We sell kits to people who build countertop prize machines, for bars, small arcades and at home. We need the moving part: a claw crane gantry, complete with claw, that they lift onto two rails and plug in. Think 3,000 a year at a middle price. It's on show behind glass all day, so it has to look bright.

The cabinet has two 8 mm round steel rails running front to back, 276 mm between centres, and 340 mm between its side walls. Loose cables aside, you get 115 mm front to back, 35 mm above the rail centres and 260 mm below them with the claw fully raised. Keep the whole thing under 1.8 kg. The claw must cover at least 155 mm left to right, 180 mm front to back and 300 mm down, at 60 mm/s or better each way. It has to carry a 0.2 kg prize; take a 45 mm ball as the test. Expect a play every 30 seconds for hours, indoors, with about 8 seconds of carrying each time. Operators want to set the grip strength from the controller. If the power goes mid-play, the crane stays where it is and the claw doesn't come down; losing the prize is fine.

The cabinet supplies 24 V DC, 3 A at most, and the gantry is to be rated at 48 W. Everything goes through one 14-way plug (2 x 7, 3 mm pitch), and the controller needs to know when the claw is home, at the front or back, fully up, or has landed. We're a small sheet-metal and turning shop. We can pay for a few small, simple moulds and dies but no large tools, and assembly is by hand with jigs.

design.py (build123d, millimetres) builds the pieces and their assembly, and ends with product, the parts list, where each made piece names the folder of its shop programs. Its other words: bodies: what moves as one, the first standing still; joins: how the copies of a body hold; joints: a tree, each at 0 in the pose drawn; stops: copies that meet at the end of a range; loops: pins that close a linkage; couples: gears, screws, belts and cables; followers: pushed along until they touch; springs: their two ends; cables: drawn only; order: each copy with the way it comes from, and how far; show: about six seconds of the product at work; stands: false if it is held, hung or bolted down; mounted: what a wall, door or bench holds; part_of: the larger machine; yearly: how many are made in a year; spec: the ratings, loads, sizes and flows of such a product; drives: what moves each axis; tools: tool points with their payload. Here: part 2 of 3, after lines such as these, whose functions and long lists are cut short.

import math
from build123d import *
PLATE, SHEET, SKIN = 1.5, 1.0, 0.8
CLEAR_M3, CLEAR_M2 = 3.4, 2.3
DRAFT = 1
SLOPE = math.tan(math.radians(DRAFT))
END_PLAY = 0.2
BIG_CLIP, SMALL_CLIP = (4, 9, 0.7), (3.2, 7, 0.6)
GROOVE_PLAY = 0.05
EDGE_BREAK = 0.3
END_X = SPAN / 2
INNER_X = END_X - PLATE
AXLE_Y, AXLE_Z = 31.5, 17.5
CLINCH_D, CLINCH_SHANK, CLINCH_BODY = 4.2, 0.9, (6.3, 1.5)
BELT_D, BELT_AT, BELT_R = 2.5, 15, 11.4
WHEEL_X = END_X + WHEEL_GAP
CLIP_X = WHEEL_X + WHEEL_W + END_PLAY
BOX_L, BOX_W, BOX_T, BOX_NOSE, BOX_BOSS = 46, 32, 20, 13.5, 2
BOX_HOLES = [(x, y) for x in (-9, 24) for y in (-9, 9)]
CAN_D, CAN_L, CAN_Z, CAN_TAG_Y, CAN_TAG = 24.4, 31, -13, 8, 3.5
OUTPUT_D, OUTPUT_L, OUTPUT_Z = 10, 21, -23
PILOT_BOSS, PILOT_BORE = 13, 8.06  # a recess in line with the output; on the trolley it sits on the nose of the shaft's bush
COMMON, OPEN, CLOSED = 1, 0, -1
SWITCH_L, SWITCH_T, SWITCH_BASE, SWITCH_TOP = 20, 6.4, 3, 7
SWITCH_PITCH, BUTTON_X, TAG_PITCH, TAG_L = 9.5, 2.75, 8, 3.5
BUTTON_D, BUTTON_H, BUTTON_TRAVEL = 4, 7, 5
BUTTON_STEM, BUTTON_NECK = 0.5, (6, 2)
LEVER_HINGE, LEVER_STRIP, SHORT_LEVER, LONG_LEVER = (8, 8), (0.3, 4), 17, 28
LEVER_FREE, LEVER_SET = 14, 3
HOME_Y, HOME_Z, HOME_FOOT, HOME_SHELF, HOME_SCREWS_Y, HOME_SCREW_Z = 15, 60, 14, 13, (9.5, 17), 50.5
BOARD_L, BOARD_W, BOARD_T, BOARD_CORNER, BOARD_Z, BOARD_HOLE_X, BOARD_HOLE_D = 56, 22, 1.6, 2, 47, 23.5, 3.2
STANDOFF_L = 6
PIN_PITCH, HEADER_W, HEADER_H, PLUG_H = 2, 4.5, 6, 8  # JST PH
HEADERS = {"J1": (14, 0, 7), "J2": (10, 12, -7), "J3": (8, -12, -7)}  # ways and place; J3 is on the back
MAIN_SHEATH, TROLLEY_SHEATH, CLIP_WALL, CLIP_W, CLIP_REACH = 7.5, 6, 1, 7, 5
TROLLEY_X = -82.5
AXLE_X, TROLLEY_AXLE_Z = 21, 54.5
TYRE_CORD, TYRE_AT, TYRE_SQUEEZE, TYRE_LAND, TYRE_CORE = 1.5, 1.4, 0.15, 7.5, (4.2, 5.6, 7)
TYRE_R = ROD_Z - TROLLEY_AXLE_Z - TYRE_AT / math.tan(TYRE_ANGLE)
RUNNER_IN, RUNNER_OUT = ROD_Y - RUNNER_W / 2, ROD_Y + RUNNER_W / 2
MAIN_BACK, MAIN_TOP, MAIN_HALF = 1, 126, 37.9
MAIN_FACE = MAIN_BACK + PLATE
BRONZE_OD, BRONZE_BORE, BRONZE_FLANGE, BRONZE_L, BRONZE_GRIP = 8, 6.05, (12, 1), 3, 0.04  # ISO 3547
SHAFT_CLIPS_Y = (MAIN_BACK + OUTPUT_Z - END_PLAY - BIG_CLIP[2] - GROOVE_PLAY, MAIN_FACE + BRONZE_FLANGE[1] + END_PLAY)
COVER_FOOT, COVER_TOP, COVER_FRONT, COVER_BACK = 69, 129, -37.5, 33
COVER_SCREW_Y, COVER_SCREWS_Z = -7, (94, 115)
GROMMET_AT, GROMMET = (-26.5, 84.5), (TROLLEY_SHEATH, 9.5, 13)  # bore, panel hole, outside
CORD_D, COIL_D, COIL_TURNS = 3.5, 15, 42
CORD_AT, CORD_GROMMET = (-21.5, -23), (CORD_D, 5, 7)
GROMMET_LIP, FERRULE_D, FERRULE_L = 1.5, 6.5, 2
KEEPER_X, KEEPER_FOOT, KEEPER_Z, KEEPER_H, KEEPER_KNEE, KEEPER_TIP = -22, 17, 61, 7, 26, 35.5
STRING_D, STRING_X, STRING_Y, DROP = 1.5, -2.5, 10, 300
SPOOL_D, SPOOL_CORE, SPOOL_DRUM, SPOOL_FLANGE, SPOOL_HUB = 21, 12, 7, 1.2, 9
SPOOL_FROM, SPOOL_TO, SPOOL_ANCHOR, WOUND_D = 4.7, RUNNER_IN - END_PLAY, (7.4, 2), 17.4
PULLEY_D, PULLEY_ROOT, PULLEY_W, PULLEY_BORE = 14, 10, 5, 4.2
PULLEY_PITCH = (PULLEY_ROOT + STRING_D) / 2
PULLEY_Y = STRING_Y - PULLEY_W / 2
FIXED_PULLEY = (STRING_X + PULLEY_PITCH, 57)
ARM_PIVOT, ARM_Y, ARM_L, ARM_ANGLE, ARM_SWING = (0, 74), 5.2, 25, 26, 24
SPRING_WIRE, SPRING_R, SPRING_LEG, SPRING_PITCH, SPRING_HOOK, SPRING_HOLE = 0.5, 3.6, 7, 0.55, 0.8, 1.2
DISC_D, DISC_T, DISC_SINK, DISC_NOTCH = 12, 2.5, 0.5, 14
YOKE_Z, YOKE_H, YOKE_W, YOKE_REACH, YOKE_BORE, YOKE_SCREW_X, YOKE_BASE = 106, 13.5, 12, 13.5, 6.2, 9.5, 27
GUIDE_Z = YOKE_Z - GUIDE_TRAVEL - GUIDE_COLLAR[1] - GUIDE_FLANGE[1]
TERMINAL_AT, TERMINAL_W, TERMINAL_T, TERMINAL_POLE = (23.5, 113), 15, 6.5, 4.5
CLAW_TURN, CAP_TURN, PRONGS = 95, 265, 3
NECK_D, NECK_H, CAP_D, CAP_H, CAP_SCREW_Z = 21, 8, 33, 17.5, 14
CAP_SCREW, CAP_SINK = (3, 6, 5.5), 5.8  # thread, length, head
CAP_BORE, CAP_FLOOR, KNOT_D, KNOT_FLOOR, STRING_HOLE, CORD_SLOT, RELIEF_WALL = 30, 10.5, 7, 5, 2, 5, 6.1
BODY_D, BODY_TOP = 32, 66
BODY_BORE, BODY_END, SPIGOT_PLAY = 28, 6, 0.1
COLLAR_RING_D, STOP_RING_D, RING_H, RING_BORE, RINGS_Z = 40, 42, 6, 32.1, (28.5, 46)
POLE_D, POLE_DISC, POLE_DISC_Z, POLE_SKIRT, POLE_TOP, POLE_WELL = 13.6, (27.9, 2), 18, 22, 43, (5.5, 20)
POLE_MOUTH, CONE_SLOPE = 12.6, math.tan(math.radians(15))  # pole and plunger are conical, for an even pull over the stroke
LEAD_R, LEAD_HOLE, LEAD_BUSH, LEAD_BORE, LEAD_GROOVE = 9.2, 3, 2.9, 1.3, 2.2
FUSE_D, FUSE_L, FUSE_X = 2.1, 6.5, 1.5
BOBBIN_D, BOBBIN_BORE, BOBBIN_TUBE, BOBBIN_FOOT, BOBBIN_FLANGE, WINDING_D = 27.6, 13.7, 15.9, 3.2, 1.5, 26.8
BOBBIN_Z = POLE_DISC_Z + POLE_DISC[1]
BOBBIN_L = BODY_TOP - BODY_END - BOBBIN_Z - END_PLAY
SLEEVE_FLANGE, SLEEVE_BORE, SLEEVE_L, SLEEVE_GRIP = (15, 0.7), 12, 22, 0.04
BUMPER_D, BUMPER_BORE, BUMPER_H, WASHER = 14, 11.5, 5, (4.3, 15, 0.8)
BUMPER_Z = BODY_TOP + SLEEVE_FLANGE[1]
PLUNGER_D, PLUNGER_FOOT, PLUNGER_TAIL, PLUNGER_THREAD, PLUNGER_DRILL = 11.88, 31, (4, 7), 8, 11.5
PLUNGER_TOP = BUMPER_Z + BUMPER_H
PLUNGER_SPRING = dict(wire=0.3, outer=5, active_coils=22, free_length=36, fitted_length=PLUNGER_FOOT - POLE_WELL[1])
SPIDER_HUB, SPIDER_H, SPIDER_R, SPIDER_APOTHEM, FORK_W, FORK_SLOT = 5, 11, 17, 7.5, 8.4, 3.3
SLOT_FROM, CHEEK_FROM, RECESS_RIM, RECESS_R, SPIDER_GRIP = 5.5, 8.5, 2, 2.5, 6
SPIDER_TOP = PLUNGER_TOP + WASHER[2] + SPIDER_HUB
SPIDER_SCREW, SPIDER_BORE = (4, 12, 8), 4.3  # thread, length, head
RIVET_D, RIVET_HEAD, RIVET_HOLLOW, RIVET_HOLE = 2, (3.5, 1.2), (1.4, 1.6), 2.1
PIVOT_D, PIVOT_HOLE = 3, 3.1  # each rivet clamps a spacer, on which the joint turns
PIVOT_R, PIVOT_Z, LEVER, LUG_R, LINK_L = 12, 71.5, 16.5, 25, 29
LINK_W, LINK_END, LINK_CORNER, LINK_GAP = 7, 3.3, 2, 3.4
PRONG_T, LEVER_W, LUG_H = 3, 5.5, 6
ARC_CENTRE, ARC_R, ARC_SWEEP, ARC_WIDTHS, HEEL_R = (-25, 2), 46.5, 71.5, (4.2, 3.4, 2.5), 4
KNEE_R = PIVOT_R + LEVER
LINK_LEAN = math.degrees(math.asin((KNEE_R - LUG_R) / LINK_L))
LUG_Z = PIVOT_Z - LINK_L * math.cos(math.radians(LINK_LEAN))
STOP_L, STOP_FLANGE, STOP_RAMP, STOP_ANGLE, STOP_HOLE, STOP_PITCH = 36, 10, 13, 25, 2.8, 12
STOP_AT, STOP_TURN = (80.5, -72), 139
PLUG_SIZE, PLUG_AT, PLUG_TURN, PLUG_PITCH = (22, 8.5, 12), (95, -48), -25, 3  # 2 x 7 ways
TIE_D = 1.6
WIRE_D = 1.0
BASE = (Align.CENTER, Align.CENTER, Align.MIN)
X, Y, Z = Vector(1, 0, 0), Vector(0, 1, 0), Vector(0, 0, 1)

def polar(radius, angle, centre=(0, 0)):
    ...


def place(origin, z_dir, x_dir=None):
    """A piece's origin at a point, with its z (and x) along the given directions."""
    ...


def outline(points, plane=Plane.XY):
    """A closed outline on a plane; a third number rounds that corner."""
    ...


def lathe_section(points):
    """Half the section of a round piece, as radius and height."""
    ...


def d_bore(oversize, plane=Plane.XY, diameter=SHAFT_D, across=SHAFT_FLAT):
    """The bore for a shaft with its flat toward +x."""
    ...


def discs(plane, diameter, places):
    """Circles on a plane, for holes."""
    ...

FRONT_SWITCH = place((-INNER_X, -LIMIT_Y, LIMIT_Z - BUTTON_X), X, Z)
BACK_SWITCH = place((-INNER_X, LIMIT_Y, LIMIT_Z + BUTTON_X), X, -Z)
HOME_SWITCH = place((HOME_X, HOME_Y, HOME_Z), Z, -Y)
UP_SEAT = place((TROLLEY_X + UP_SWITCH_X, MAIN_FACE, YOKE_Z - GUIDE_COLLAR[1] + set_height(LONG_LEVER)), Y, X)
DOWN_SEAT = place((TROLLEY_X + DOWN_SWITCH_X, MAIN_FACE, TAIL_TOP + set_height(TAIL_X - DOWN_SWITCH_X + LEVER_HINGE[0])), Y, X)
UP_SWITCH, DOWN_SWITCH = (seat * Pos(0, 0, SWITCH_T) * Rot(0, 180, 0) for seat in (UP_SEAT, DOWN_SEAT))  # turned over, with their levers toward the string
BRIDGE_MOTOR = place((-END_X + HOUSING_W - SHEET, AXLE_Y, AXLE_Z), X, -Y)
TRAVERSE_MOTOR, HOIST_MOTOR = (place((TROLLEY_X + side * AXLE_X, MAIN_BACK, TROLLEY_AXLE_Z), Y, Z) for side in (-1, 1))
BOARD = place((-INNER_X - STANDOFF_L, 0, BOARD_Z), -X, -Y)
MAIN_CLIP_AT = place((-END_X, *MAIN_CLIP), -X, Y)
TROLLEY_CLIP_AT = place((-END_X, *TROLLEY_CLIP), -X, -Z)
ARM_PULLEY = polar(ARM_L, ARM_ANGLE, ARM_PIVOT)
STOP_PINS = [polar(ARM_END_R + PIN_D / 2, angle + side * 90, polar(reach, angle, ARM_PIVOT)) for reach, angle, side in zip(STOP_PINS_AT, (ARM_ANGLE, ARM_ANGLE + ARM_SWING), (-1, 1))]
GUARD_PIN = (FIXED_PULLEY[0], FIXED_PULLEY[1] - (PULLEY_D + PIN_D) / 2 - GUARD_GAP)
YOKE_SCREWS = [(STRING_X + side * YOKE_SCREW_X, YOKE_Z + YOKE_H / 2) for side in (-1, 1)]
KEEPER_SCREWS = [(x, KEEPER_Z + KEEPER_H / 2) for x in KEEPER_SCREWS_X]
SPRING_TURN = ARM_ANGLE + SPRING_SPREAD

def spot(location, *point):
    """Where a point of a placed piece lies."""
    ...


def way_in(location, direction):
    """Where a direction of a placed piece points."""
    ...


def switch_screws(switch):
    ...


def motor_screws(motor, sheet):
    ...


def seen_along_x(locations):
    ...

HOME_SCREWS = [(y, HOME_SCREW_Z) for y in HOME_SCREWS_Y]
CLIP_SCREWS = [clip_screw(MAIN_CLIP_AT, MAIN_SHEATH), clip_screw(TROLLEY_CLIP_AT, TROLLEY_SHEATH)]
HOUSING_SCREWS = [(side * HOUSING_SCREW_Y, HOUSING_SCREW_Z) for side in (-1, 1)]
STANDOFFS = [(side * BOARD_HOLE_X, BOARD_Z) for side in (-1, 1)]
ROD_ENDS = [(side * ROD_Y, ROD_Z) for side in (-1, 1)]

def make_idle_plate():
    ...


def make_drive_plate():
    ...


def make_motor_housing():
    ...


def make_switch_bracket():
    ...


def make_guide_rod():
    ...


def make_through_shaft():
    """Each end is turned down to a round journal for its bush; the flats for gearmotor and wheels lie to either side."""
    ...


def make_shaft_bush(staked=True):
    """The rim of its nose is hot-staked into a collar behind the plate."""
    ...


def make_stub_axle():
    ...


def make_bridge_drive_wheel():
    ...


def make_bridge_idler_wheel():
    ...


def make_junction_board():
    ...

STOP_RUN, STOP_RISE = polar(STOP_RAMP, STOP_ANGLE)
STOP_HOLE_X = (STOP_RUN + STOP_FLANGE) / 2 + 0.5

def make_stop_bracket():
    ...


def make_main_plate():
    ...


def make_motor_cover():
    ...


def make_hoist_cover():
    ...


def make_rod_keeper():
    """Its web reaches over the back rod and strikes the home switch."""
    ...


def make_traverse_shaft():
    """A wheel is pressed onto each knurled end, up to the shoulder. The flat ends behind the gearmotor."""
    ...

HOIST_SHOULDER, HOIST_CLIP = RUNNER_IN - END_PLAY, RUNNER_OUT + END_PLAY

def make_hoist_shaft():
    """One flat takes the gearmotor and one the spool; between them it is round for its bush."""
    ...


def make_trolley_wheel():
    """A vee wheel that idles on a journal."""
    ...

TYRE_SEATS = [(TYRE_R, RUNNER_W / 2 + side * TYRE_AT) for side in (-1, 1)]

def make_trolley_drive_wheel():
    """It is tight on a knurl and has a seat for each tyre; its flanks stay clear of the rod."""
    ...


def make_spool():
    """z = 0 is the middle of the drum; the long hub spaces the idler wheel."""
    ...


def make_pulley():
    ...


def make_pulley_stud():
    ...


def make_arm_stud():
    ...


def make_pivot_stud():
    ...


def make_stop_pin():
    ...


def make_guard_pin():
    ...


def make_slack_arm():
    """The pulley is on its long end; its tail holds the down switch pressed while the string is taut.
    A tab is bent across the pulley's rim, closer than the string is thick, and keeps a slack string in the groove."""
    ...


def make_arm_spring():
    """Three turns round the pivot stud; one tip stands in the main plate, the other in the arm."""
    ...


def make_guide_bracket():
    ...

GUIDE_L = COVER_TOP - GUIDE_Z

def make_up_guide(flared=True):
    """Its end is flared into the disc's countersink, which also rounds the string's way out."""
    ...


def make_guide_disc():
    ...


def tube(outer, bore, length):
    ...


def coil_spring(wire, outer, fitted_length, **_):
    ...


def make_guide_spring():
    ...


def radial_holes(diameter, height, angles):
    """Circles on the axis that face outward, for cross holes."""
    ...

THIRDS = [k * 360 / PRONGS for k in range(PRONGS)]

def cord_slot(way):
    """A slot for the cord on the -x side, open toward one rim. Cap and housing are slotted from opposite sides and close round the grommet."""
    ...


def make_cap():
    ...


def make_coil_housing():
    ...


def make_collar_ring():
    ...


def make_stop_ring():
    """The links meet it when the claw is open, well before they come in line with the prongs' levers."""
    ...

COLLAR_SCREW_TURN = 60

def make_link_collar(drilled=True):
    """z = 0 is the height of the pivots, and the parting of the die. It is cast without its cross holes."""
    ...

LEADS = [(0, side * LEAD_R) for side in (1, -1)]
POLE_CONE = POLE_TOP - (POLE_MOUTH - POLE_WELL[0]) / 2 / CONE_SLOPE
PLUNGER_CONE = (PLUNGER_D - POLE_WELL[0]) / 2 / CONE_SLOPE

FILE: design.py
def make_pole_piece():
    """Closes the magnetic circuit and seats the spring; its skirt takes the three screws through cap and housing."""
    r, disc, skirt, (well, floor), c = (POLE_D - 0.05) / 2, POLE_DISC[0] / 2, POLE_SKIRT / 2, POLE_WELL, EDGE_BREAK
    with BuildPart() as pole:
        revolve(lathe_section([(0, POLE_DISC_Z), (skirt, POLE_DISC_Z), (skirt, CAP_FLOOR), (disc, CAP_FLOOR), (disc, BOBBIN_Z - c), (disc - c, BOBBIN_Z), (r, BOBBIN_Z), (r, POLE_TOP - 0.2), (r - 0.2, POLE_TOP),
                               (POLE_MOUTH / 2, POLE_TOP), (well / 2, POLE_CONE), (well / 2, floor), (0, floor)]), Axis.Z)
        with Locations(*LEADS):
            Hole(LEAD_HOLE / 2)
        for hole in radial_holes(3, CAP_SCREW_Z, THIRDS):
            extrude(hole, BODY_D, mode=Mode.SUBTRACT)
        extrude(cord_slot(-1), BODY_D, dir=-X, mode=Mode.SUBTRACT)
    return pole.part


def make_bobbin():
    """Two bushes take the leads through the pole piece and keep the bobbin from turning. Two grooves in the thick flange lead
    the wire's ends to them under the winding, from the core and from the rim; the thermal fuse lies in one, against the turns."""
    rim, bore, core, flare = BOBBIN_D / 2, BOBBIN_BORE / 2, BOBBIN_TUBE / 2, 0.2
    mouth = bore + BOBBIN_L / 2 * SLOPE * 0.6
    with BuildPart() as bobbin:
        revolve(lathe_section([(mouth, 0), (rim, 0), (rim, BOBBIN_FOOT - flare), (core, BOBBIN_FOOT), (core, BOBBIN_L - BOBBIN_FLANGE), (rim, BOBBIN_L - BOBBIN_FLANGE + flare),
                               (rim, BOBBIN_L), (mouth, BOBBIN_L), (bore, BOBBIN_L / 2)]), Axis.Z)
        with BuildSketch(Plane.YZ):
            with Locations(*[(y, BOBBIN_FOOT - LEAD_GROOVE / 2) for _, y in LEADS]):
                Rectangle(LEAD_GROOVE, LEAD_GROOVE)
        extrude(amount=rim, both=True, taper=-DRAFT, mode=Mode.SUBTRACT)
        extrude(discs(Plane.XY, LEAD_BUSH, LEADS), -POLE_DISC[1], taper=DRAFT)
        extrude(discs(Plane.XY, LEAD_BORE, LEADS), POLE_DISC[1], both=True, mode=Mode.SUBTRACT)
    return bobbin.part


def make_sleeve():
    (flange, thick), bore, seat, c = SLEEVE_FLANGE, SLEEVE_BORE / 2, (POLE_D + SLEEVE_GRIP) / 2, EDGE_BREAK
    pilot = seat - 0.1
    with BuildPart() as sleeve:
        revolve(lathe_section([(bore, -SLEEVE_L), (pilot - c, -SLEEVE_L), (pilot, c - SLEEVE_L), (pilot, -BODY_END - 1), (seat, -BODY_END), (seat, 0), (flange / 2, 0), (flange / 2, thick), (bore, thick)]), Axis.Z)
    return sleeve.part


def make_plunger():
    r, (tail, reach), top, c = PLUNGER_D / 2, PLUNGER_TAIL, PLUNGER_TOP - PLUNGER_FOOT, EDGE_BREAK
    with BuildPart() as plunger:
        revolve(lathe_section([(0, -reach), (tail / 2 - c, -reach), (tail / 2, c - reach), (tail / 2, 0), (POLE_WELL[0] / 2, 0), (r, PLUNGER_CONE), (r, top), (2, top), (2, top - PLUNGER_THREAD),
                               (1.65, top - PLUNGER_THREAD), (1.65, top - PLUNGER_DRILL), (0, top - PLUNGER_DRILL - 1)]), Axis.Z)
    return plunger.part


def make_plunger_spring():
    return coil_spring(**PLUNGER_SPRING)


def make_spider(drilled=True):
    """z = 0 is its outer face, and the parting of the die; three forks hang from the hub. It is cast without holes."""
    half, lean, pivot = FORK_W / 2, SPIDER_H * SLOPE, PIVOT_Z - SPIDER_TOP
    root = (SPIDER_APOTHEM - half * math.sin(math.radians(60))) / math.cos(math.radians(60))
    fork = [Vector(root, -half), Vector(SPIDER_R, -half), Vector(SPIDER_R, half), Vector(root, half)]
    star = [tuple(p.rotate(Axis.Z, angle))[:2] for angle in THIRDS for p in fork]
    with BuildPart() as spider:
        extrude(outline(star), -SPIDER_H, taper=DRAFT)
        with BuildSketch(Plane.XY.offset(-SPIDER_H)):
            RegularPolygon(CHEEK_FROM, 6, major_radius=False, rotation=30)
        extrude(amount=SPIDER_H - SPIDER_HUB, taper=DRAFT, mode=Mode.SUBTRACT)
        for angle in THIRDS:
            turn = Rot(0, 0, angle)
            with BuildSketch(Plane(turn * Pos(0, 0, -SPIDER_H))):
                with Locations((SLOT_FROM - lean, 0)):
                    Rectangle(SPIDER_R, FORK_SLOT + 2 * lean, align=(Align.MIN, Align.CENTER))
            extrude(amount=SPIDER_H, taper=DRAFT, mode=Mode.SUBTRACT)
            # An arched recess for the rivet's head in each cheek
            end, roof, sill = SPIDER_R - RECESS_RIM, -RECESS_RIM - pivot, -SPIDER_H - 1 - pivot
            arch = [(CHEEK_FROM - 1, sill), (end + lean, sill), (end, roof, RECESS_R), (CHEEK_FROM - 1 + 3 * lean, roof, RECESS_R / 2)]
            for side in (-1, 1):
                floor = Plane(turn * place((0, side * (SPIDER_GRIP / 2 - 0.04), pivot), (0, -1, side * SLOPE), X))
                extrude(outline(arch, floor), -side * 1.5, mode=Mode.SUBTRACT)
            if drilled:
                extrude(discs(Plane(turn * Plane.XZ.location), RIVET_HOLE, [(PIVOT_R, pivot)]), half, both=True, mode=Mode.SUBTRACT)
        if drilled:
            CounterSinkHole(SPIDER_BORE / 2, SPIDER_SCREW[2] / 2, SPIDER_H, 90)
    return spider.part


def make_prong():
    """The origin is the inner pivot; the link is pinned at the knee."""
    half = LEVER_W / 2
    inner, outer = ([polar(ARC_R + side * width / 2, ARC_SWEEP * k / 2, ARC_CENTRE) for k, width in enumerate(ARC_WIDTHS)] for side in (-1, 1))
    with BuildPart() as prong:
        with BuildSketch() as side_view:
            with BuildLine():
                ThreePointArc(*outer)
                Line(outer[2], inner[2])
                ThreePointArc(*inner)
                Polyline(inner[0], (inner[0][0], -half), (outer[0][0], -half), outer[0])
            make_face()
            Rectangle(ARC_CENTRE[0] + ARC_R, LEVER_W, align=(Align.MIN, Align.CENTER))
            Circle(half)
            for corner, radius in (((outer[0][0], -half), HEEL_R), ((inner[0][0], half), 0.8), (outer[2], 0.8), (inner[2], 0.8)):
                fillet(side_view.vertices().sort_by_distance((*corner, 0))[0], radius)
            with Locations((0, 0), (LEVER, 0)):
                Circle(PIVOT_HOLE / 2, mode=Mode.SUBTRACT)
        extrude(amount=PRONG_T / 2, both=True)
    return prong.part


def make_link():
    with BuildPart() as link:
        with BuildSketch():
            with Locations((0, LINK_L / 2)):
                RectangleRounded(LINK_W, LINK_L + 2 * LINK_END, LINK_CORNER)
                with GridLocations(0, LINK_L, 1, 2):
                    Circle(RIVET_HOLE / 2, mode=Mode.SUBTRACT)
        extrude(amount=SHEET)
    return link.part


def open_claw():
    """The plunger's stroke at which the links meet the stop ring."""
    across, up = math.sqrt((STOP_RING_D / 2) ** 2 - (LINK_GAP / 2) ** 2) - LUG_R, RINGS_Z[1] + RING_H - LUG_Z
    lean = math.atan2(across, up) + math.asin(LINK_W / 2 / math.hypot(across, up))
    knee_r, knee_z = LUG_R + LINK_L * math.sin(lean), LUG_Z + LINK_L * math.cos(lean)
    return knee_z + math.sqrt(LEVER**2 - (knee_r - PIVOT_R) ** 2) - PIVOT_Z


# ---------------------------------------------------------------- Bought pieces

def cross_recess(plane, width, depth):
    """The two blades of a Phillips recess, under a face."""
    blade = [(-width / 2, 0), (width / 2, 0), (width / 8, -depth), (-width / 8, -depth)]
    return [outline(blade, plane * Rot(0, 0, angle) * Plane.XZ.location) for angle in (0, 90)]


def make_pan_screw(d, length):
    """ISO 7045."""
    head, height = {2: (4, 1.6), 3: (5.6, 2.4)}[d]
    with BuildPart() as screw:
        revolve(lathe_section([(0, -length), (0.38 * d, -length), (d / 2, 0.12 * d - length), (d / 2, 0), (head / 2, 0), (head / 2, height, 0.55 * height), (0, height)]), Axis.Z)
        for blade in cross_recess(Pos(0, 0, height), 0.55 * head, 0.7 * height):
            extrude(blade, 0.11 * d, both=True, mode=Mode.SUBTRACT)
    return screw.part


def make_countersunk_screw(d, length, head):
    """ISO 7046."""
    with BuildPart() as screw:
        revolve(lathe_section([(0, -length), (d / 2 - 0.4, -length), (d / 2, 0.4 - length), (d / 2, (d - head) / 2), (head / 2, 0), (0, 0)]), Axis.Z)
        for blade in cross_recess(Pos(), 0.57 * head, 0.55 * d):
            extrude(blade, 0.11 * d, both=True, mode=Mode.SUBTRACT)
    return screw.part


def make_set_screw():
    """ISO 4026 M3x3."""
    with BuildPart() as screw:
        revolve(lathe_section([(0, -3), (1.15, -3), (1.5, -2.65), (1.5, 0), (0, 0)]), Axis.Z)
        with BuildSketch():
            RegularPolygon(0.75, 6, major_radius=False)
        extrude(amount=-1.2, mode=Mode.SUBTRACT)
    return screw.part


def make_rivet(grip):
    """Its tail is hollow, and is rolled over."""
    (head, height), (hollow, deep) = RIVET_HEAD, RIVET_HOLLOW
    dome = (head**2 / 4 + height**2) / (2 * height)
    with BuildPart() as rivet:
        with BuildSketch(Plane.XZ):
            with BuildLine():
                RadiusArc((0, height), (head / 2, 0), dome)
                Polyline((head / 2, 0), (RIVET_D / 2, 0), (RIVET_D / 2, -grip), (head / 2, -grip))
                RadiusArc((head / 2, -grip), (0, -grip - height), dome)
                Line((0, -grip - height), (0, height))
            make_face()
        revolve(axis=Axis.Z)
        extrude(discs(Plane.XY.offset(-grip - height), hollow, [(0, 0)]), deep, mode=Mode.SUBTRACT)
    return rivet.part


def make_e_clip(groove, outside, thickness):
    """DIN 6799, open toward +x."""
    with BuildPart() as clip:
        with BuildSketch():
            Circle(outside / 2)
            Circle(groove / 2, mode=Mode.SUBTRACT)
            Polygon((0, -0.42 * groove), (groove / 3, -0.42 * groove), (outside / 2, -0.65 * groove), (outside / 2, 0.65 * groove), (groove / 3, 0.42 * groove), (0, 0.42 * groove), align=None, mode=Mode.SUBTRACT)
        extrude(amount=thickness)
    return clip.part


def make_clinch_nut():
    body, height = CLINCH_BODY
    with BuildPart() as nut:
        revolve(lathe_section([(1.5, -CLINCH_SHANK), (CLINCH_D / 2, -CLINCH_SHANK), (CLINCH_D / 2, 0), (body / 2, 0), (body / 2, height), (1.5, height)]), Axis.Z)
    return nut.part


def make_bronze_bush():
    (flange, thick), r, bore = BRONZE_FLANGE, (BRONZE_OD + BRONZE_GRIP) / 2, BRONZE_BORE / 2
    with BuildPart() as bush:
        revolve(lathe_section([(bore, -BRONZE_L), (r - 0.3, -BRONZE_L), (r, 0.3 - BRONZE_L), (r, 0), (flange / 2, 0), (flange / 2, thick), (bore, thick)]), Axis.Z)
    return bush.part


CAN_END = BOX_L - BOX_NOSE + CAN_L
BOX_THREAD = 6


def make_gearmotor():
    """The output is along z, the bosses' faces are z = 0, and the motor points along +x."""
    with BuildPart() as motor:
        with BuildSketch(Plane.XY.offset(-BOX_BOSS)):
            with Locations((BOX_L / 2 - BOX_NOSE, 0)):
                RectangleRounded(BOX_L, BOX_W, 3)
        extrude(amount=-BOX_T)
        extrude(discs(Plane.XY, 6, BOX_HOLES), -BOX_BOSS)
        extrude(discs(Plane.XY, PILOT_BOSS, [(0, 0)]), -BOX_BOSS)
        can = Plane.YZ.offset(CAN_END)
        extrude(discs(can, CAN_D, [(0, CAN_Z)]), -CAN_L)
        fillet(motor.edges().group_by(Axis.X)[-1], 1)
        extrude(discs(can, 6.5, [(0, CAN_Z)]), 2)
        with Locations(*[(CAN_END + CAN_TAG / 2, side * CAN_TAG_Y, CAN_Z) for side in (-1, 1)]):
            Box(CAN_TAG, 0.5, 2)
        Hole(PILOT_BORE / 2)
        extrude(discs(Plane.XY.offset(-BOX_BOSS), OUTPUT_D, [(0, 0)]), -BOX_T, mode=Mode.SUBTRACT)
        extrude(discs(Plane.XY, 3, BOX_HOLES), -BOX_THREAD, mode=Mode.SUBTRACT)
    return motor.part


def make_gearmotor_output():
    with BuildPart() as output:
        extrude(discs(Plane.XY.offset(OUTPUT_Z), OUTPUT_D - 0.06, [(0, 0)]), OUTPUT_L)
        extrude(d_bore(0.06, Plane.XY.offset(OUTPUT_Z)), OUTPUT_L, mode=Mode.SUBTRACT)
    return output.part


BUTTON_PLANE = Plane((BUTTON_X, SWITCH_TOP, SWITCH_T / 2), z_dir=Y)


def switch_body():
    """It lies on z = 0, and is worked from +y."""
    with BuildPart() as switch:
        with BuildSketch():
            with Locations((0, (SWITCH_TOP - SWITCH_BASE) / 2)):
                RectangleRounded(SWITCH_L, SWITCH_TOP + SWITCH_BASE, 0.6)
            with GridLocations(SWITCH_PITCH, 0, 2, 1):
                Circle(CLEAR_M2 / 2, mode=Mode.SUBTRACT)
        extrude(amount=SWITCH_T)
        with Locations((0, -SWITCH_BASE - TAG_L / 2, SWITCH_T / 2)), GridLocations(TAG_PITCH, 0, 3, 1):
            Box(0.5, TAG_L, 2.4)
    return switch.part


def make_limit_switch():
    neck, high = BUTTON_NECK
    with BuildPart() as switch:
        add(switch_body())
        extrude(discs(BUTTON_PLANE, neck, [(0, 0)]), high)
        extrude(discs(BUTTON_PLANE.offset(high), BUTTON_D + 0.1, [(0, 0)]), -high - BUTTON_STEM - BUTTON_TRAVEL, mode=Mode.SUBTRACT)
    return switch.part


def make_limit_button():
    with BuildPart() as button:
        extrude(discs(BUTTON_PLANE.offset(-BUTTON_STEM), BUTTON_D, [(0, 0)]), BUTTON_STEM + BUTTON_H)
        fillet(button.edges().group_by(Axis.Y)[-1], 0.6)
    return button.part


def make_lever_switch():
    """Two lugs carry the lever."""
    lug = (SWITCH_T - LEVER_STRIP[1] - 0.1) / 2
    with BuildPart() as switch:
        add(switch_body())
        with Locations(*[(LEVER_HINGE[0], SWITCH_TOP, foot) for foot in (0, SWITCH_T - lug)]):
            Box(2.4, LEVER_HINGE[1] + LEVER_STRIP[0] - SWITCH_TOP, lug, align=(Align.CENTER, Align.MIN, Align.MIN))
        with Locations((BUTTON_X, SWITCH_TOP, SWITCH_T / 2)):
            Box(3.2, 4, 2.2, mode=Mode.SUBTRACT)
    return switch.part


def make_lever(length):
    """The origin is its hinge; the switch's plunger is drawn as a pip under it."""
    thick, wide = LEVER_STRIP
    with BuildPart() as lever:
        Box(length, thick, wide, align=(Align.MAX, Align.CENTER, Align.CENTER))
        Cylinder(thick, wide)
        with Locations((BUTTON_X - LEVER_HINGE[0], 0, 0)):
            Box(1.6, 2.6, 2, align=(Align.CENTER, Align.MAX, Align.CENTER))
    return lever.part


def make_tyre():
    """An O-ring, stretched onto its seat."""
    with BuildPart() as tyre:
        Torus(TYRE_R, TYRE_CORD / 2)
    return tyre.part


def make_belt():
    """An O-ring, stretched over two wheels."""
    with BuildPart() as belt:
        with BuildSketch(mode=Mode.PRIVATE) as run:
            SlotCenterToCenter(2 * AXLE_Y, 2 * BELT_R)
        path = run.wire()
        sweep(discs(Plane(path @ 0, z_dir=path % 0), BELT_D, [(0, 0)]), path)
    return belt.part


def make_grommet(bore, hole, outside, wall=SKIN):
    """The wall's outer face is z = 0."""
    lip = GROMMET_LIP
    with BuildPart() as grommet:
        revolve(lathe_section([(bore / 2, -wall - lip), (outside / 2, -wall - lip, 0.9), (outside / 2, -wall), (hole / 2, -wall), (hole / 2, 0), (outside / 2, 0), (outside / 2, lip, 0.9), (bore / 2, lip)]), Axis.Z)
    return grommet.part


def make_p_clip(sheath):
    """It lies on z = 0, round a sheath that runs along x."""
    centre, screw = sheath / 2 + CLIP_WALL, sheath / 2 + CLIP_REACH
    with BuildPart() as clip:
        with BuildSketch():
            with Locations((0, screw / 2)):
                Rectangle(CLIP_W, screw)
            with Locations((0, screw)):
                Circle(CLIP_W / 2)
                Circle(CLEAR_M3 / 2, mode=Mode.SUBTRACT)
        extrude(amount=2 * CLIP_WALL)
        extrude(discs(Plane.YZ, 2 * centre + 0.02, [(0, centre + 0.05)]), CLIP_W / 2, both=True)
        extrude(discs(Plane.YZ, sheath, [(0, centre)]), CLIP_W, both=True, mode=Mode.SUBTRACT)
    return clip.part


def make_header(ways):
    """An open shroud; its slot keys the plug."""
    length = PIN_PITCH * (ways + 1)
    with BuildPart() as header:
        Box(length, HEADER_W, HEADER_H, align=BASE)
        with Locations((0, 0, 1.5)):
            Box(length - 1, HEADER_W - 1, HEADER_H, align=BASE, mode=Mode.SUBTRACT)
        with Locations((0, -HEADER_W / 2, 2.5)):
            Box(length - 5, 2, HEADER_H, align=BASE, mode=Mode.SUBTRACT)
    return header.part


def make_header_plug(ways):
    length = PIN_PITCH * (ways + 1)
    with BuildPart() as plug:
        with Locations((0, 0, 1.5)):
            Box(length - 1.04, HEADER_W - 1.04, PLUG_H - 1.5, align=BASE)
        with Locations((0, -0.5, 2.6)):
            Box(length - 5.2, HEADER_W - 1, PLUG_H - 2.6, align=BASE)
        with Locations((0, 0, PLUG_H)), GridLocations(PIN_PITCH, 0, ways, 1):
            Box(1.4, 1.8, 2, mode=Mode.SUBTRACT)
    return plug.part


def make_cabinet_plug():
    """Its wires enter from -y; the latch is on top."""
    length, depth, height = PLUG_SIZE
    with BuildPart() as plug:
        Box(length, depth, height - 1.5, align=BASE)
        with Locations((0, 0, height - 1.5)):
            Box(4, depth, 1.5, align=BASE)
        with BuildSketch(Plane.XZ):
            with Locations((0, height / 2 - 0.75)), GridLocations(PLUG_PITCH, PLUG_PITCH, 7, 2):
                Rectangle(2.2, 2.2)
        extrude(amount=depth, both=True, mode=Mode.SUBTRACT)
        Box(length, 5, height - 1.5, align=BASE)
    return plug.part


TIE_WEB = STOP_L / 2 - STOP_PITCH - STOP_HOLE / 2
TIE_R = math.hypot(TIE_WEB / 2, SHEET) + TIE_D / 2


def make_cable_tie(radius):
    with BuildPart() as tie:
        Torus(radius, TIE_D / 2)
        with Locations(Rot(0, 0, 80) * Pos(radius + 1.1, 0, 0.1 - TIE_D / 2)):
            Box(3.5, 4.5, 3.5, align=BASE)
    return tie.part


def make_thermal_fuse():
    with BuildPart() as fuse:
        Cylinder(FUSE_D / 2, FUSE_L, align=BASE)
        fillet(fuse.edges().filter_by(GeomType.CIRCLE), 0.4)
    return fuse.part


def make_terminal_block():
    """Two brass ways along y in a nylon body, with their four clamp screws in sleeves."""
    with BuildPart() as block:
        with BuildSketch():
            RectangleRounded(TERMINAL_W, TERMINAL_W, 1)
        extrude(amount=TERMINAL_T)
        with Locations((0, 0, TERMINAL_T)), GridLocations(2 * TERMINAL_POLE, 2 * TERMINAL_POLE, 2, 2):
            Cylinder(2.5, 4.5, align=BASE)
            Cylinder(1.7, 4.5, align=BASE, mode=Mode.SUBTRACT)
        for side in (-1, 1):
            extrude(discs(Plane.XZ.offset(side * TERMINAL_W / 2), 3, [(way * TERMINAL_POLE, TERMINAL_T / 2) for way in (-1, 1)]), -side * 2, mode=Mode.SUBTRACT)
        Hole(CLEAR_M2 / 2)
    return block.part


# ---------------------------------------------------------------- Assembly

TROLLEY = Pos(TROLLEY_X, 0, 0)
CLAW = Pos(TROLLEY_X + STRING_X, STRING_Y, COVER_TOP)
CAP = CLAW * Rot(0, 0, CAP_TURN)
FINGERS = [CLAW * Rot(0, 0, CLAW_TURN + angle) * Rot(90, 0, 0) for angle in THIRDS]  # x outward, y along the claw
STOPS = [Pos(*STOP_AT) * Rot(0, 0, STOP_TURN) * Pos(-k * SHEET * math.tan(math.radians(STOP_ANGLE / 2)), 0, k * SHEET) for k in range(2)]
TIE = STOPS[0] * Pos(STOP_HOLE_X - 0.1, (TIE_WEB - STOP_L) / 2, STOP_RISE + SHEET) * place((0, 0, 0), -X, -Y)
PLUG = Pos(*PLUG_AT) * Rot(0, 0, PLUG_TURN)
SOCKETS = {name: BOARD * (Pos(x, y, 0) * Rot(180, 0, 0) if name == "J3" else Pos(x, y, BOARD_T)) for name, (_, x, y) in HEADERS.items()}
# A tie on the sheath and a ferrule on each end of the cord, each behind its grommet, take the pull off the wires
SHEATH_TIE = TROLLEY * place((GROMMET_AT[0], COVER_FRONT + SKIN + GROMMET_LIP + TIE_D / 2, GROMMET_AT[1]), Y, X)
RELIEF = CAP * place((-CAP_D / 2, 0, CAP_SCREW_Z), -X)
FERRULES = [TROLLEY * place((*CORD_AT, COVER_TOP - SKIN - GROMMET_LIP), -Z), RELIEF * Pos(0, 0, -RELIEF_WALL - GROMMET_LIP - FERRULE_L)]
FUSE = CAP * place((FUSE_X, LEAD_R, BOBBIN_Z + BOBBIN_FOOT - LEAD_GROOVE + FUSE_D / 2), X)
DRIVE_RUNNERS, IDLE_RUNNERS = ([place((TROLLEY_X + axle * AXLE_X, side * RUNNER_IN, TROLLEY_AXLE_Z), side * Y) for side in (-1, 1)] for axle in (-1, 1))
PIVOTS = [(LUG_R, LUG_Z), (KNEE_R, PIVOT_Z), (PIVOT_R, PIVOT_Z)]
LINK_GRIP = LINK_GAP + 2 * SHEET
SET_SCREW_R = BODY_D / 2 + 3


def on_plate(x, z, y):
    """A place on the trolley, with z along the shafts."""
    return place((TROLLEY_X + x, y, z), Y)


def outward(side, x, y, z):
    """A place at one end of the bridge, with z pointing away from its middle."""
    return place((side * x, y, z), side * X)


def lever_at(switch, angle):
    return switch * Pos(*LEVER_HINGE, SWITCH_T / 2) * Rot(0, 0, -angle)


def radial(radius, angle, height):
    return CLAW * Rot(0, 0, angle) * place((radius, 0, height), X)


CLINCH_NUTS = [*[place((-INNER_X + SHEET, y, z), X) for y, z in HOUSING_SCREWS], *[outward(-1, END_X, y, z) for y, z in HOME_SCREWS],
               *[place((-INNER_X, y, z), X) for y, z in seen_along_x(CLIP_SCREWS)], *[place((TROLLEY_X + x, MAIN_BACK, z), -Y) for x, z in YOKE_SCREWS],
               *[place((TROLLEY_X + side * (MAIN_HALF - PLATE), COVER_SCREW_Y, z), -side * X) for side in (-1, 1) for z in COVER_SCREWS_Z]]
SPOOL = on_plate(AXLE_X, TROLLEY_AXLE_Z, STRING_Y)
TERMINAL = place((TROLLEY_X + TERMINAL_AT[0], MAIN_FACE, TERMINAL_AT[1]), Y, Z)
ARM = place((TROLLEY_X + ARM_PIVOT[0], ARM_Y + PLATE, ARM_PIVOT[1]), -Y, X)
ARM_SPRING = ARM * Pos(0, 0, ARM_Y + PLATE - MAIN_FACE - SPRING_WIRE) * Rot(0, 0, SPRING_TURN)

if __name__ == "__main__":
    m3x4, m3x5, m3x6, m3x8 = (make_pan_screw(3, length) for length in (4, 5, 6, 8))
    m2x4, m2x8 = (make_pan_screw(2, length) for length in (4, 8))
    big_clip, small_clip = make_e_clip(*BIG_CLIP), make_e_clip(*SMALL_CLIP)
    gearmotor, output, switch = make_gearmotor(), make_gearmotor_output(), make_lever_switch()
    limit_switch, limit_button, short_lever = make_limit_switch(), make_limit_button(), make_lever(SHORT_LEVER)
    rod, bush, stub, belt = make_guide_rod(), make_shaft_bush(), make_stub_axle(), make_belt()
    drive_wheel, idler_wheel = make_bridge_drive_wheel(), make_bridge_idler_wheel()
    drive_runner, idle_runner, tyre = make_trolley_drive_wheel(), make_trolley_wheel(), make_tyre()
    spacer, ferrule, cap_screw = tube(PIVOT_D, RIVET_HOLE, LINK_GAP), tube(FERRULE_D, CORD_D, FERRULE_L), make_countersunk_screw(*CAP_SCREW)
    pulley, bronze, stop_pin, stop_bracket = make_pulley(), make_bronze_bush(), make_stop_pin(), make_stop_bracket()
    prong, link, set_screw = make_prong(), make_link(), make_set_screw()
    link_rivet, spider_rivet = make_rivet(LINK_GRIP), make_rivet(SPIDER_GRIP)
    clinch_nut, standoff = make_clinch_nut(), tube(CLINCH_D, 3, STANDOFF_L)
    ends, seat, flip = (-1, 1), GROOVE_PLAY / 2, Rot(0, 0, 180)

    assembly = Compound(children=[
        *[at * stop_bracket for at in STOPS],  # Stop bracket
        TIE * make_cable_tie(TIE_R),  # Cable tie-1
        PLUG * make_cabinet_plug(),  # Cabinet plug-1

        Pos(-END_X, 0, 0) * make_drive_plate(),  # Drive plate-1
        Pos(END_X, 0, 0) * make_idle_plate(),  # Idle plate-1
        Pos(-END_X, 0, 0) * make_motor_housing(),  # Motor housing-1
        *[at * clinch_nut for at in CLINCH_NUTS],  # Clinch nut
        *[outward(-1, END_X, y, z) * m3x5 for y, z in HOUSING_SCREWS],  # Housing screw
        *[place((0, y, z), X) * rod for y, z in ROD_ENDS],  # Guide rod
        *[outward(side, END_X, y, z) * m3x8 for side in ends for y, z in ROD_ENDS],  # Rod screw
        *[outward(side, INNER_X, AXLE_Y, AXLE_Z) * bush for side in ends],  # Shaft bush
        *[outward(side, END_X, -AXLE_Y, AXLE_Z) * stub for side in ends],  # Stub axle
        place((0, AXLE_Y, AXLE_Z), X) * make_through_shaft(),  # Through shaft-1
        *[outward(side, WHEEL_X, AXLE_Y, AXLE_Z) * drive_wheel for side in ends],  # Bridge drive wheel
        *[outward(side, WHEEL_X, -AXLE_Y, AXLE_Z) * idler_wheel for side in ends],  # Bridge idler wheel
        *[outward(side, CLIP_X + seat, y, AXLE_Z) * flip * big_clip for y in (AXLE_Y, -AXLE_Y) for side in ends],  # Wheel clip
        *[place((side * (WHEEL_X + BELT_AT), 0, AXLE_Z), X, Y) * belt for side in ends],  # Belt
        *[at * gearmotor for at in (BRIDGE_MOTOR, TRAVERSE_MOTOR, HOIST_MOTOR)],  # Gearmotor
        *[at * output for at in (BRIDGE_MOTOR * Rot(0, 0, -90), TRAVERSE_MOTOR, HOIST_MOTOR)],  # Gearmotor output
        *[at * m3x6 for at in motor_screws(BRIDGE_MOTOR, SHEET) + motor_screws(TRAVERSE_MOTOR, PLATE) + motor_screws(HOIST_MOTOR, PLATE)],  # Motor screw
        *[at * limit_switch for at in (FRONT_SWITCH, BACK_SWITCH)],  # Limit switch
        *[at * limit_button for at in (FRONT_SWITCH, BACK_SWITCH)],  # Limit button
        *[at * m2x8 for at in switch_screws(FRONT_SWITCH) + switch_screws(BACK_SWITCH)],  # Limit switch screw

        Pos(-INNER_X, HOME_Y, HOME_Z) * make_switch_bracket(),  # Switch bracket-1
        *[at * switch for at in (HOME_SWITCH, DOWN_SWITCH)],  # Microswitch
        *[at * short_lever for at in (lever_at(HOME_SWITCH, LEVER_FREE), lever_at(DOWN_SWITCH, LEVER_SET))],  # Microswitch lever
        UP_SWITCH * make_lever_switch(),  # Up switch-1
        lever_at(UP_SWITCH, LEVER_FREE) * make_lever(LONG_LEVER),  # Up switch lever-1
        *[at * m2x8 for each in (HOME_SWITCH, UP_SEAT, DOWN_SEAT) for at in switch_screws(each)],  # Microswitch screw
        *[place((-INNER_X + PLATE, y, z), X) * m3x5 for y, z in HOME_SCREWS],  # Bracket screw
        *[outward(-1, INNER_X, y, z) * standoff for y, z in STANDOFFS],  # Standoff
        BOARD * make_junction_board(),  # Junction board-1
        *[outward(-1, INNER_X + STANDOFF_L + BOARD_T, y, z) * m3x6 for y, z in STANDOFFS],  # Board screw
        SOCKETS["J1"] * make_header(HEADERS["J1"][0]),  # Cabinet header-1
        SOCKETS["J1"] * make_header_plug(HEADERS["J1"][0]),  # Cabinet header plug-1
        SOCKETS["J2"] * make_header(HEADERS["J2"][0]),  # Trolley header-1
        SOCKETS["J2"] * make_header_plug(HEADERS["J2"][0]),  # Trolley header plug-1
        SOCKETS["J3"] * make_header(HEADERS["J3"][0]),  # Bridge header-1
        SOCKETS["J3"] * make_header_plug(HEADERS["J3"][0]),  # Bridge header plug-1
        MAIN_CLIP_AT * make_p_clip(MAIN_SHEATH),  # Main sheath clip-1
        TROLLEY_CLIP_AT * make_p_clip(TROLLEY_SHEATH),  # Trolley sheath clip-1
        *[at * m3x5 for at in CLIP_SCREWS],  # Sheath clip screw

        TROLLEY * make_main_plate(),  # Main plate-1
        TROLLEY * make_motor_cover(),  # Motor cover-1
        TROLLEY * make_hoist_cover(),  # Hoist cover-1
        *[TROLLEY * outward(side, MAIN_HALF + 2 * SKIN, COVER_SCREW_Y, z) * m3x5 for side in ends for z in COVER_SCREWS_Z],  # Cover screw
        TROLLEY * place((GROMMET_AT[0], COVER_FRONT, GROMMET_AT[1]), -Y) * make_grommet(*GROMMET),  # Sheath grommet-1
        TROLLEY * Pos(*CORD_AT, COVER_TOP) * make_grommet(*CORD_GROMMET),  # Cord grommet-1
        SHEATH_TIE * make_cable_tie((TROLLEY_SHEATH + TIE_D) / 2),  # Sheath tie-1
        *[at * ferrule for at in FERRULES],  # Cord ferrule
        *[on_plate(side * AXLE_X, TROLLEY_AXLE_Z, MAIN_FACE) * bronze for side in ends],  # Bronze bush
        on_plate(-AXLE_X, TROLLEY_AXLE_Z, 0) * make_traverse_shaft(),  # Traverse shaft-1
        on_plate(AXLE_X, TROLLEY_AXLE_Z, 0) * make_hoist_shaft(),  # Hoist shaft-1
        *[on_plate(side * AXLE_X, TROLLEY_AXLE_Z, y + seat) * big_clip for side in ends for y in SHAFT_CLIPS_Y],  # Shaft clip
        *[at * drive_runner for at in DRIVE_RUNNERS],  # Trolley drive wheel
        *[at * Pos(0, 0, z) * tyre for at in DRIVE_RUNNERS for _, z in TYRE_SEATS],  # Tyre
        *[at * idle_runner for at in IDLE_RUNNERS],  # Trolley wheel
        *[place((TROLLEY_X + AXLE_X, side * (HOIST_CLIP + seat), TROLLEY_AXLE_Z), side * Y, -Z) * big_clip for side in ends],  # Idler clip
        SPOOL * make_spool(),  # Spool-1
        SPOOL * Pos(0, 0, -SPOOL_DRUM / 2) * tube(WOUND_D, SPOOL_CORE, SPOOL_DRUM),  # Wound string-1
        on_plate(*FIXED_PULLEY, MAIN_FACE) * make_pulley_stud(),  # Pulley stud-1
        on_plate(*ARM_PIVOT, MAIN_FACE) * make_pivot_stud(),  # Pivot stud-1
        on_plate(*ARM_PULLEY, ARM_Y + PLATE) * make_arm_stud(),  # Arm stud-1
        *[on_plate(*at, PULLEY_Y) * pulley for at in (FIXED_PULLEY, ARM_PULLEY)],  # Pulley
        *[on_plate(*at, PULLEY_Y + PULLEY_W + END_PLAY + seat) * Rot(0, 0, turn) * small_clip for at, turn in ((FIXED_PULLEY, 180), (ARM_PULLEY, 0))],  # Pulley clip
        on_plate(*ARM_PIVOT, ARM_Y + PLATE + END_PLAY / 2 + seat) * flip * small_clip,  # Arm clip-1
        ARM * make_slack_arm(),  # Slack arm-1
        ARM_SPRING * make_arm_spring(),  # Arm spring-1
        *[on_plate(*at, MAIN_FACE) * stop_pin for at in STOP_PINS],  # Stop pin
        on_plate(*GUARD_PIN, MAIN_FACE) * make_guard_pin(),  # Guard pin-1
        TROLLEY * Pos(STRING_X, MAIN_FACE, YOKE_Z) * make_guide_bracket(),  # Guide bracket-1
        *[on_plate(*at, MAIN_FACE + SHEET) * m3x4 for at in YOKE_SCREWS],  # Guide bracket screw
        TROLLEY * Pos(STRING_X, STRING_Y, GUIDE_Z) * make_up_guide(),  # Up guide-1
        TROLLEY * Pos(STRING_X, STRING_Y, COVER_TOP - DISC_T) * make_guide_disc(),  # Guide disc-1
        TROLLEY * Pos(STRING_X, STRING_Y, YOKE_Z + YOKE_H) * make_guide_spring(),  # Guide spring-1
        TROLLEY * Pos(KEEPER_X, MAIN_FACE, 0) * make_rod_keeper(),  # Rod keeper-1
        *[on_plate(*at, MAIN_FACE + PLATE) * m2x4 for at in KEEPER_SCREWS],  # Keeper screw
        TERMINAL * make_terminal_block(),  # Terminal block-1
        TERMINAL * Pos(0, 0, TERMINAL_T) * m2x8,  # Terminal screw-1

        CAP * make_cap(),  # Cap-1
        CAP * make_coil_housing(),  # Coil housing-1
        *[radial((CAP_D - CAP_SINK + CAP_SCREW[2]) / 2, CAP_TURN + angle, CAP_SCREW_Z) * cap_screw for angle in THIRDS],  # Cap screw
        RELIEF * make_grommet(*CORD_GROMMET, RELIEF_WALL),  # Cord relief-1
        CLAW * Pos(0, 0, RINGS_Z[0]) * Rot(0, 0, CLAW_TURN + 180) * make_collar_ring(),  # Collar ring-1
        CLAW * Pos(0, 0, RINGS_Z[1]) * Rot(0, 0, CLAW_TURN + 180) * make_stop_ring(),  # Stop ring-1
        CLAW * Pos(0, 0, LUG_Z) * Rot(0, 0, CLAW_TURN) * make_link_collar(),  # Link collar-1
        *[radial(SET_SCREW_R, CLAW_TURN + angle, z) * set_screw for angle, z in (*((180, z + RING_H / 2) for z in RINGS_Z), (COLLAR_SCREW_TURN, LUG_Z))],  # Set screw
        CAP * make_pole_piece(),  # Pole piece-1
        CAP * Pos(0, 0, BOBBIN_Z) * make_bobbin(),  # Bobbin-1
        CAP * Pos(0, 0, BOBBIN_Z + BOBBIN_FOOT) * tube(WINDING_D, BOBBIN_TUBE, BOBBIN_L - BOBBIN_FOOT - BOBBIN_FLANGE),  # Coil winding-1
        FUSE * make_thermal_fuse(),  # Thermal fuse-1
        CLAW * Pos(0, 0, BODY_TOP) * make_sleeve(),  # Sleeve-1
        CLAW * Pos(0, 0, POLE_WELL[1]) * make_plunger_spring(),  # Plunger spring-1
        CLAW * Pos(0, 0, PLUNGER_FOOT) * make_plunger(),  # Plunger-1
        CLAW * Pos(0, 0, BUMPER_Z) * tube(BUMPER_D, BUMPER_BORE, BUMPER_H),  # Bumper-1
        CLAW * Pos(0, 0, PLUNGER_TOP) * tube(WASHER[1], WASHER[0], WASHER[2]),  # Spider washer-1
        CLAW * Pos(0, 0, SPIDER_TOP) * Rot(0, 0, CLAW_TURN) * make_spider(),  # Spider-1
        CLAW * Pos(0, 0, SPIDER_TOP) * make_countersunk_screw(*SPIDER_SCREW),  # Spider screw-1
        *[at * Pos(PIVOT_R, PIVOT_Z, 0) * prong for at in FINGERS],  # Prong
        *[at * Pos(LUG_R, LUG_Z, z) * Rot(0, 0, -LINK_LEAN) * link for at in FINGERS for z in (LINK_GAP / 2, -LINK_GRIP / 2)],  # Link
        *[at * Pos(r, z, LINK_GRIP / 2) * link_rivet for at in FINGERS for r, z in PIVOTS[:2]],  # Link rivet
        *[at * Pos(r, z, -LINK_GAP / 2) * spacer for at in FINGERS for r, z in PIVOTS],  # Pivot spacer
        *[at * Pos(PIVOT_R, PIVOT_Z, SPIDER_GRIP / 2) * spider_rivet for at in FINGERS],  # Spider rivet
    ])


# ---------------------------------------------------------------- Wiring

def xyz(vector):
    return [round(v, 3) for v in Vector(vector)]


def stops_of(runs):
    """Each run is a body and its points; a point may be paired with the cable's direction there."""
    stops = [(body, *(p if isinstance(p, tuple) and len(p) == 2 else (p, None))) for body, *points in runs for p in points]
    points = [Vector(p) for _, p, _ in stops]
    ahead = [(b - a).normalized() for a, b in zip(points, points[1:])]
    ways = [before + after for before, after in zip([ahead[0], *ahead], [*ahead, ahead[-1]])]
    return [(body, point, Vector(given or way).normalized()) for (body, _, given), point, way in zip(stops, points, ways)]


def cable(d, finish, *runs):
    return {"d": d, "finish": finish, "through": [[body, xyz(point), xyz(way)] for body, point, way in stops_of(runs)]}


def coiled(spine, turns, steps=6):
    """Points and directions of a cord that is coiled round a curve."""
    path, radius, across, points = Spline(spine), (COIL_D - CORD_D) / 2, -Z, []
    for k in range(turns * steps + 1):
        along, angle = path % (k / turns / steps), 2 * math.pi * k / steps
        across = (across - along * across.dot(along)).normalized()
        out = across * math.cos(angle) + along.cross(across) * math.sin(angle)
        points.append((path @ (k / turns / steps) + out * radius, along.cross(out) * 2 * math.pi * radius + along * path.length / turns))
    return points


def way_of(name, number):
    """Where a wire leaves a plug on the junction board."""
    return spot(SOCKETS[name], PIN_PITCH * (number - (HEADERS[name][0] + 1) / 2), 0, PLUG_H - 1)


def switch_tag(switch, number):
    return spot(switch, number * TAG_PITCH, -SWITCH_BASE - TAG_L + 1, SWITCH_T / 2 + 1.2)


def motor_tag(motor, side):
    return spot(motor, CAN_END + CAN_TAG, side * CAN_TAG_Y, CAN_Z)


def terminal(side, end):
    return spot(TERMINAL, side * TERMINAL_POLE, end * (TERMINAL_W / 2 - 1.5), TERMINAL_T / 2)


def in_trolley(*points):
    return [(TROLLEY_X + x, y, z) for x, y, z in points]


def bundle(end, way, count):
    """Where each wire leaves a sheath's mouth."""
    mouth = place(end, way)
    return [spot(mouth, *polar(0.62 * math.sqrt(k + 0.5), 137.5 * k), 0) for k in range(count)]


MAIN_MOUTH = spot(MAIN_CLIP_AT, CLIP_W, 0, MAIN_SHEATH / 2 + CLIP_WALL)
TROLLEY_MOUTH = spot(TROLLEY_CLIP_AT, CLIP_W / 2 + 0.5, 0, TROLLEY_SHEATH / 2 + CLIP_WALL)
GROMMET_MOUTH = Vector(TROLLEY_X + GROMMET_AT[0], COVER_FRONT + 5, GROMMET_AT[1])
CORD_MOUTH = Vector(TROLLEY_X + CORD_AT[0], CORD_AT[1], COVER_TOP - 4.5)
CORD_END = spot(FERRULES[1], 0, 0, -0.5)
SHEATH_END = Vector(68, -46, 6)
COIL = coiled([(-113, -10.5, 139), (-126, -6.5, 145), (-140, 0, 151), (-153, 11, 156), (-162, 27, 160), (-162, 42, 162), (-153, 52, 163), (-141, 55, 162), (-128, 54.5, 161), (-114, 52, 159), (-100, 48, 155), (-90, 44, 151)], COIL_TURNS)
MAIN_RUN = [("bridge", (MAIN_MOUTH, -Y), (MAIN_MOUTH - Y * 13, -Y), (-134.5, -41, 77), (-120, -54, 83), (-104, -61, 77), (-89, -67.5, 69), (-72.5, -73, 59)),
            ("cabinet", (-41, -75, 40), (-23, -70.5, 30), (-2, -62, 20), (21, -53, 13), (44, -48, 8.5), SHEATH_END)]
TROLLEY_RUN = [("bridge", (TROLLEY_MOUTH, Z), (TROLLEY_MOUTH + Z * 9, Z), (-135.5, 4, 89), (-139.5, 17, 102), (-147.5, 27, 116), (-159, 29, 133), (-165, 16, 144)),
               ("trolley", (-162.5, -4, 149), (-154.5, -25, 148), (-145, -40, 141), (-135, -50, 129), (-124, -55, 114), (-115, -54.5, 98), (-110, -48.5, 87.5), (GROMMET_MOUTH - Y * 7, Y), (GROMMET_MOUTH, Y))]
CORD_RUN = [("trolley", (CORD_MOUTH, Z), (CORD_MOUTH + Z * 6, Z), (-107, -19, 135.5), *COIL[1:len(COIL) // 2]),
            ("claw", *COIL[len(COIL) // 2:], (spot(CAP, -CAP_D / 2 - 2, 0, CAP_SCREW_Z), way_in(CAP, X)), CORD_END)]
SLACK_LOOP = [(73, -47, 9), (72, -49.5, 14), (65, -52, 14), (58, -56.5, 13), (56.5, -61, 12.5), (61, -61, 12), (67, -56.5, 12), (75, -53, 13)]
COLOURS = ["red", "black", "blue", "yellow", "green", "white", "orange", "brown", "violet", "grey", "blue", "yellow", "green", "black"]


def wire(number, *runs):
    return cable(WIRE_D, COLOURS[number - 1] + " plastic", *runs)


def string():
    """From the spool round both pulleys, through the up guide, to a knot in the cap."""
    at = lambda centre, radius, angle: in_trolley((polar(radius, angle, centre)[0], STRING_Y, polar(radius, angle, centre)[1]))[0]
    round_it = lambda centre, radius, angles, hand: [(at(centre, radius, a), (polar(1, a + hand * 90)[0], 0, polar(1, a + hand * 90)[1])) for a in angles]
    span, reach = Vector(ARM_PULLEY) - Vector(AXLE_X, TROLLEY_AXLE_Z), Vector(ARM_PULLEY) - Vector(FIXED_PULLEY)
    on = math.degrees(math.atan2(span.Y, span.X) - math.acos((FULL_SPOOL_R - PULLEY_PITCH) / span.length))
    off = math.degrees(math.atan2(reach.Y, reach.X) + math.acos(-2 * PULLEY_PITCH / reach.length))
    steps = lambda start, end: [start + (end - start) * k / 3 for k in range(4)]
    return cable(STRING_D, "red fabric",
                 ("hoist shaft", spot(SPOOL, SPOOL_ANCHOR[0], 0, SPOOL_DRUM / 2)),
                 ("trolley", *round_it((AXLE_X, TROLLEY_AXLE_Z), FULL_SPOOL_R, [on], 1)),
                 ("slack arm", *round_it(ARM_PULLEY, PULLEY_PITCH, steps(on, off), 1)),
                 ("trolley", *round_it(FIXED_PULLEY, PULLEY_PITCH, steps(off - 180, -180), -1)),
                 ("up guide", (spot(CLAW, 0, 0, -GUIDE_L), Z), (spot(CLAW, 0, 0, -1), Z)),
                 ("claw", (spot(CLAW, 0, 0, 1), Z), (spot(CLAW, 0, 0, KNOT_FLOOR + 2), Z)))


def sheaths():
    return [cable(MAIN_SHEATH, "#8d887c steel", *MAIN_RUN), cable(TROLLEY_SHEATH, "#8d887c steel", *TROLLEY_RUN), cable(CORD_D, "black rubber", *CORD_RUN)]


def inside(runs, start, end):
    """A wire's way through a sheath, from its place in one mouth to its place in the other."""
    stops = stops_of(runs)
    shifts = start - stops[0][1], end - stops[-1][1]
    return [(body, (point + shifts[0] + (shifts[1] - shifts[0]) * (k / (len(stops) - 1)), way)) for k, (body, point, way) in enumerate(stops)]


def cabinet_wires():
    """From the junction board, through the main sheath, to the cabinet's plug."""
    wires, into = [], way_in(PLUG, Y)
    for n, (start, end) in enumerate(zip(bundle(MAIN_MOUTH, Y, 14), bundle(SHEATH_END, X, 14)), 1):
        pin, cavity = way_of("J1", n), spot(PLUG, PLUG_PITCH * ((n - 1) // 2 - 3), -2.5, PLUG_SIZE[2] / 2 - 0.75 + PLUG_PITCH * (n % 2 - 0.5))
        wires.append(wire(n, ("bridge", (pin, -X), (pin - X * 2, -X), (pin.X - 6, (pin.Y + start.Y + 6) / 2, pin.Z + 9), start + Vector(-5, 4, 0)), *inside(MAIN_RUN, start, end),
                          ("cabinet", *(SLACK_LOOP if n == 3 else [end + Vector(7, 0, 3.5)]), end + Vector(15, -2.5, 7.5), (cavity - into * 3, into), (cavity, into))))
    return wires


def bridge_wires():
    """From the plug behind the board to the bridge's motor and switches."""
    ends = [motor_tag(BRIDGE_MOTOR, 1), motor_tag(BRIDGE_MOTOR, -1), *[switch_tag(switch, tag) for switch in (FRONT_SWITCH, HOME_SWITCH, BACK_SWITCH) for tag in (OPEN, COMMON)]]
    routes = [[(-119.5, 0, 36.5), (-114, -15, 33), (-111, -35, 31), (-113, -41, 21), (-108.5, -40, 11)], [(-118.5, 0, 37.5), (-110, -15, 34), (-107.5, -34, 32), (-107.5, -39, 28.5)],
              [(-119, 5, 36.5), (-125.6, -3, 36.5), (-125.6, -20, 37), (-122, -27, 38)], [(-118.5, 6, 38), (-125.6, -2, 39), (-125.6, -20, 42), (-122, -27, 46)],
              [(-119, 9, 44), (-124.2, 3.5, 50.5), (-125.6, 3.5, 63), (-125.4, 8, 67), (-124.4, 12.5, 66.5)], [(-119, 10, 45.5), (-123.2, 3.5, 52), (-124.2, 3.5, 63), (-124.2, 5, 66.5)],
              [(-120, 22, 41.5), (-121, 28, 43.5)], [(-120, 23, 39), (-120.5, 28, 36)]]
    return [wire(n, ("bridge", (way_of("J3", n), X), (way_of("J3", n) + X * 2, X), *route, end)) for n, (route, end) in enumerate(zip(routes, ends), 1)]
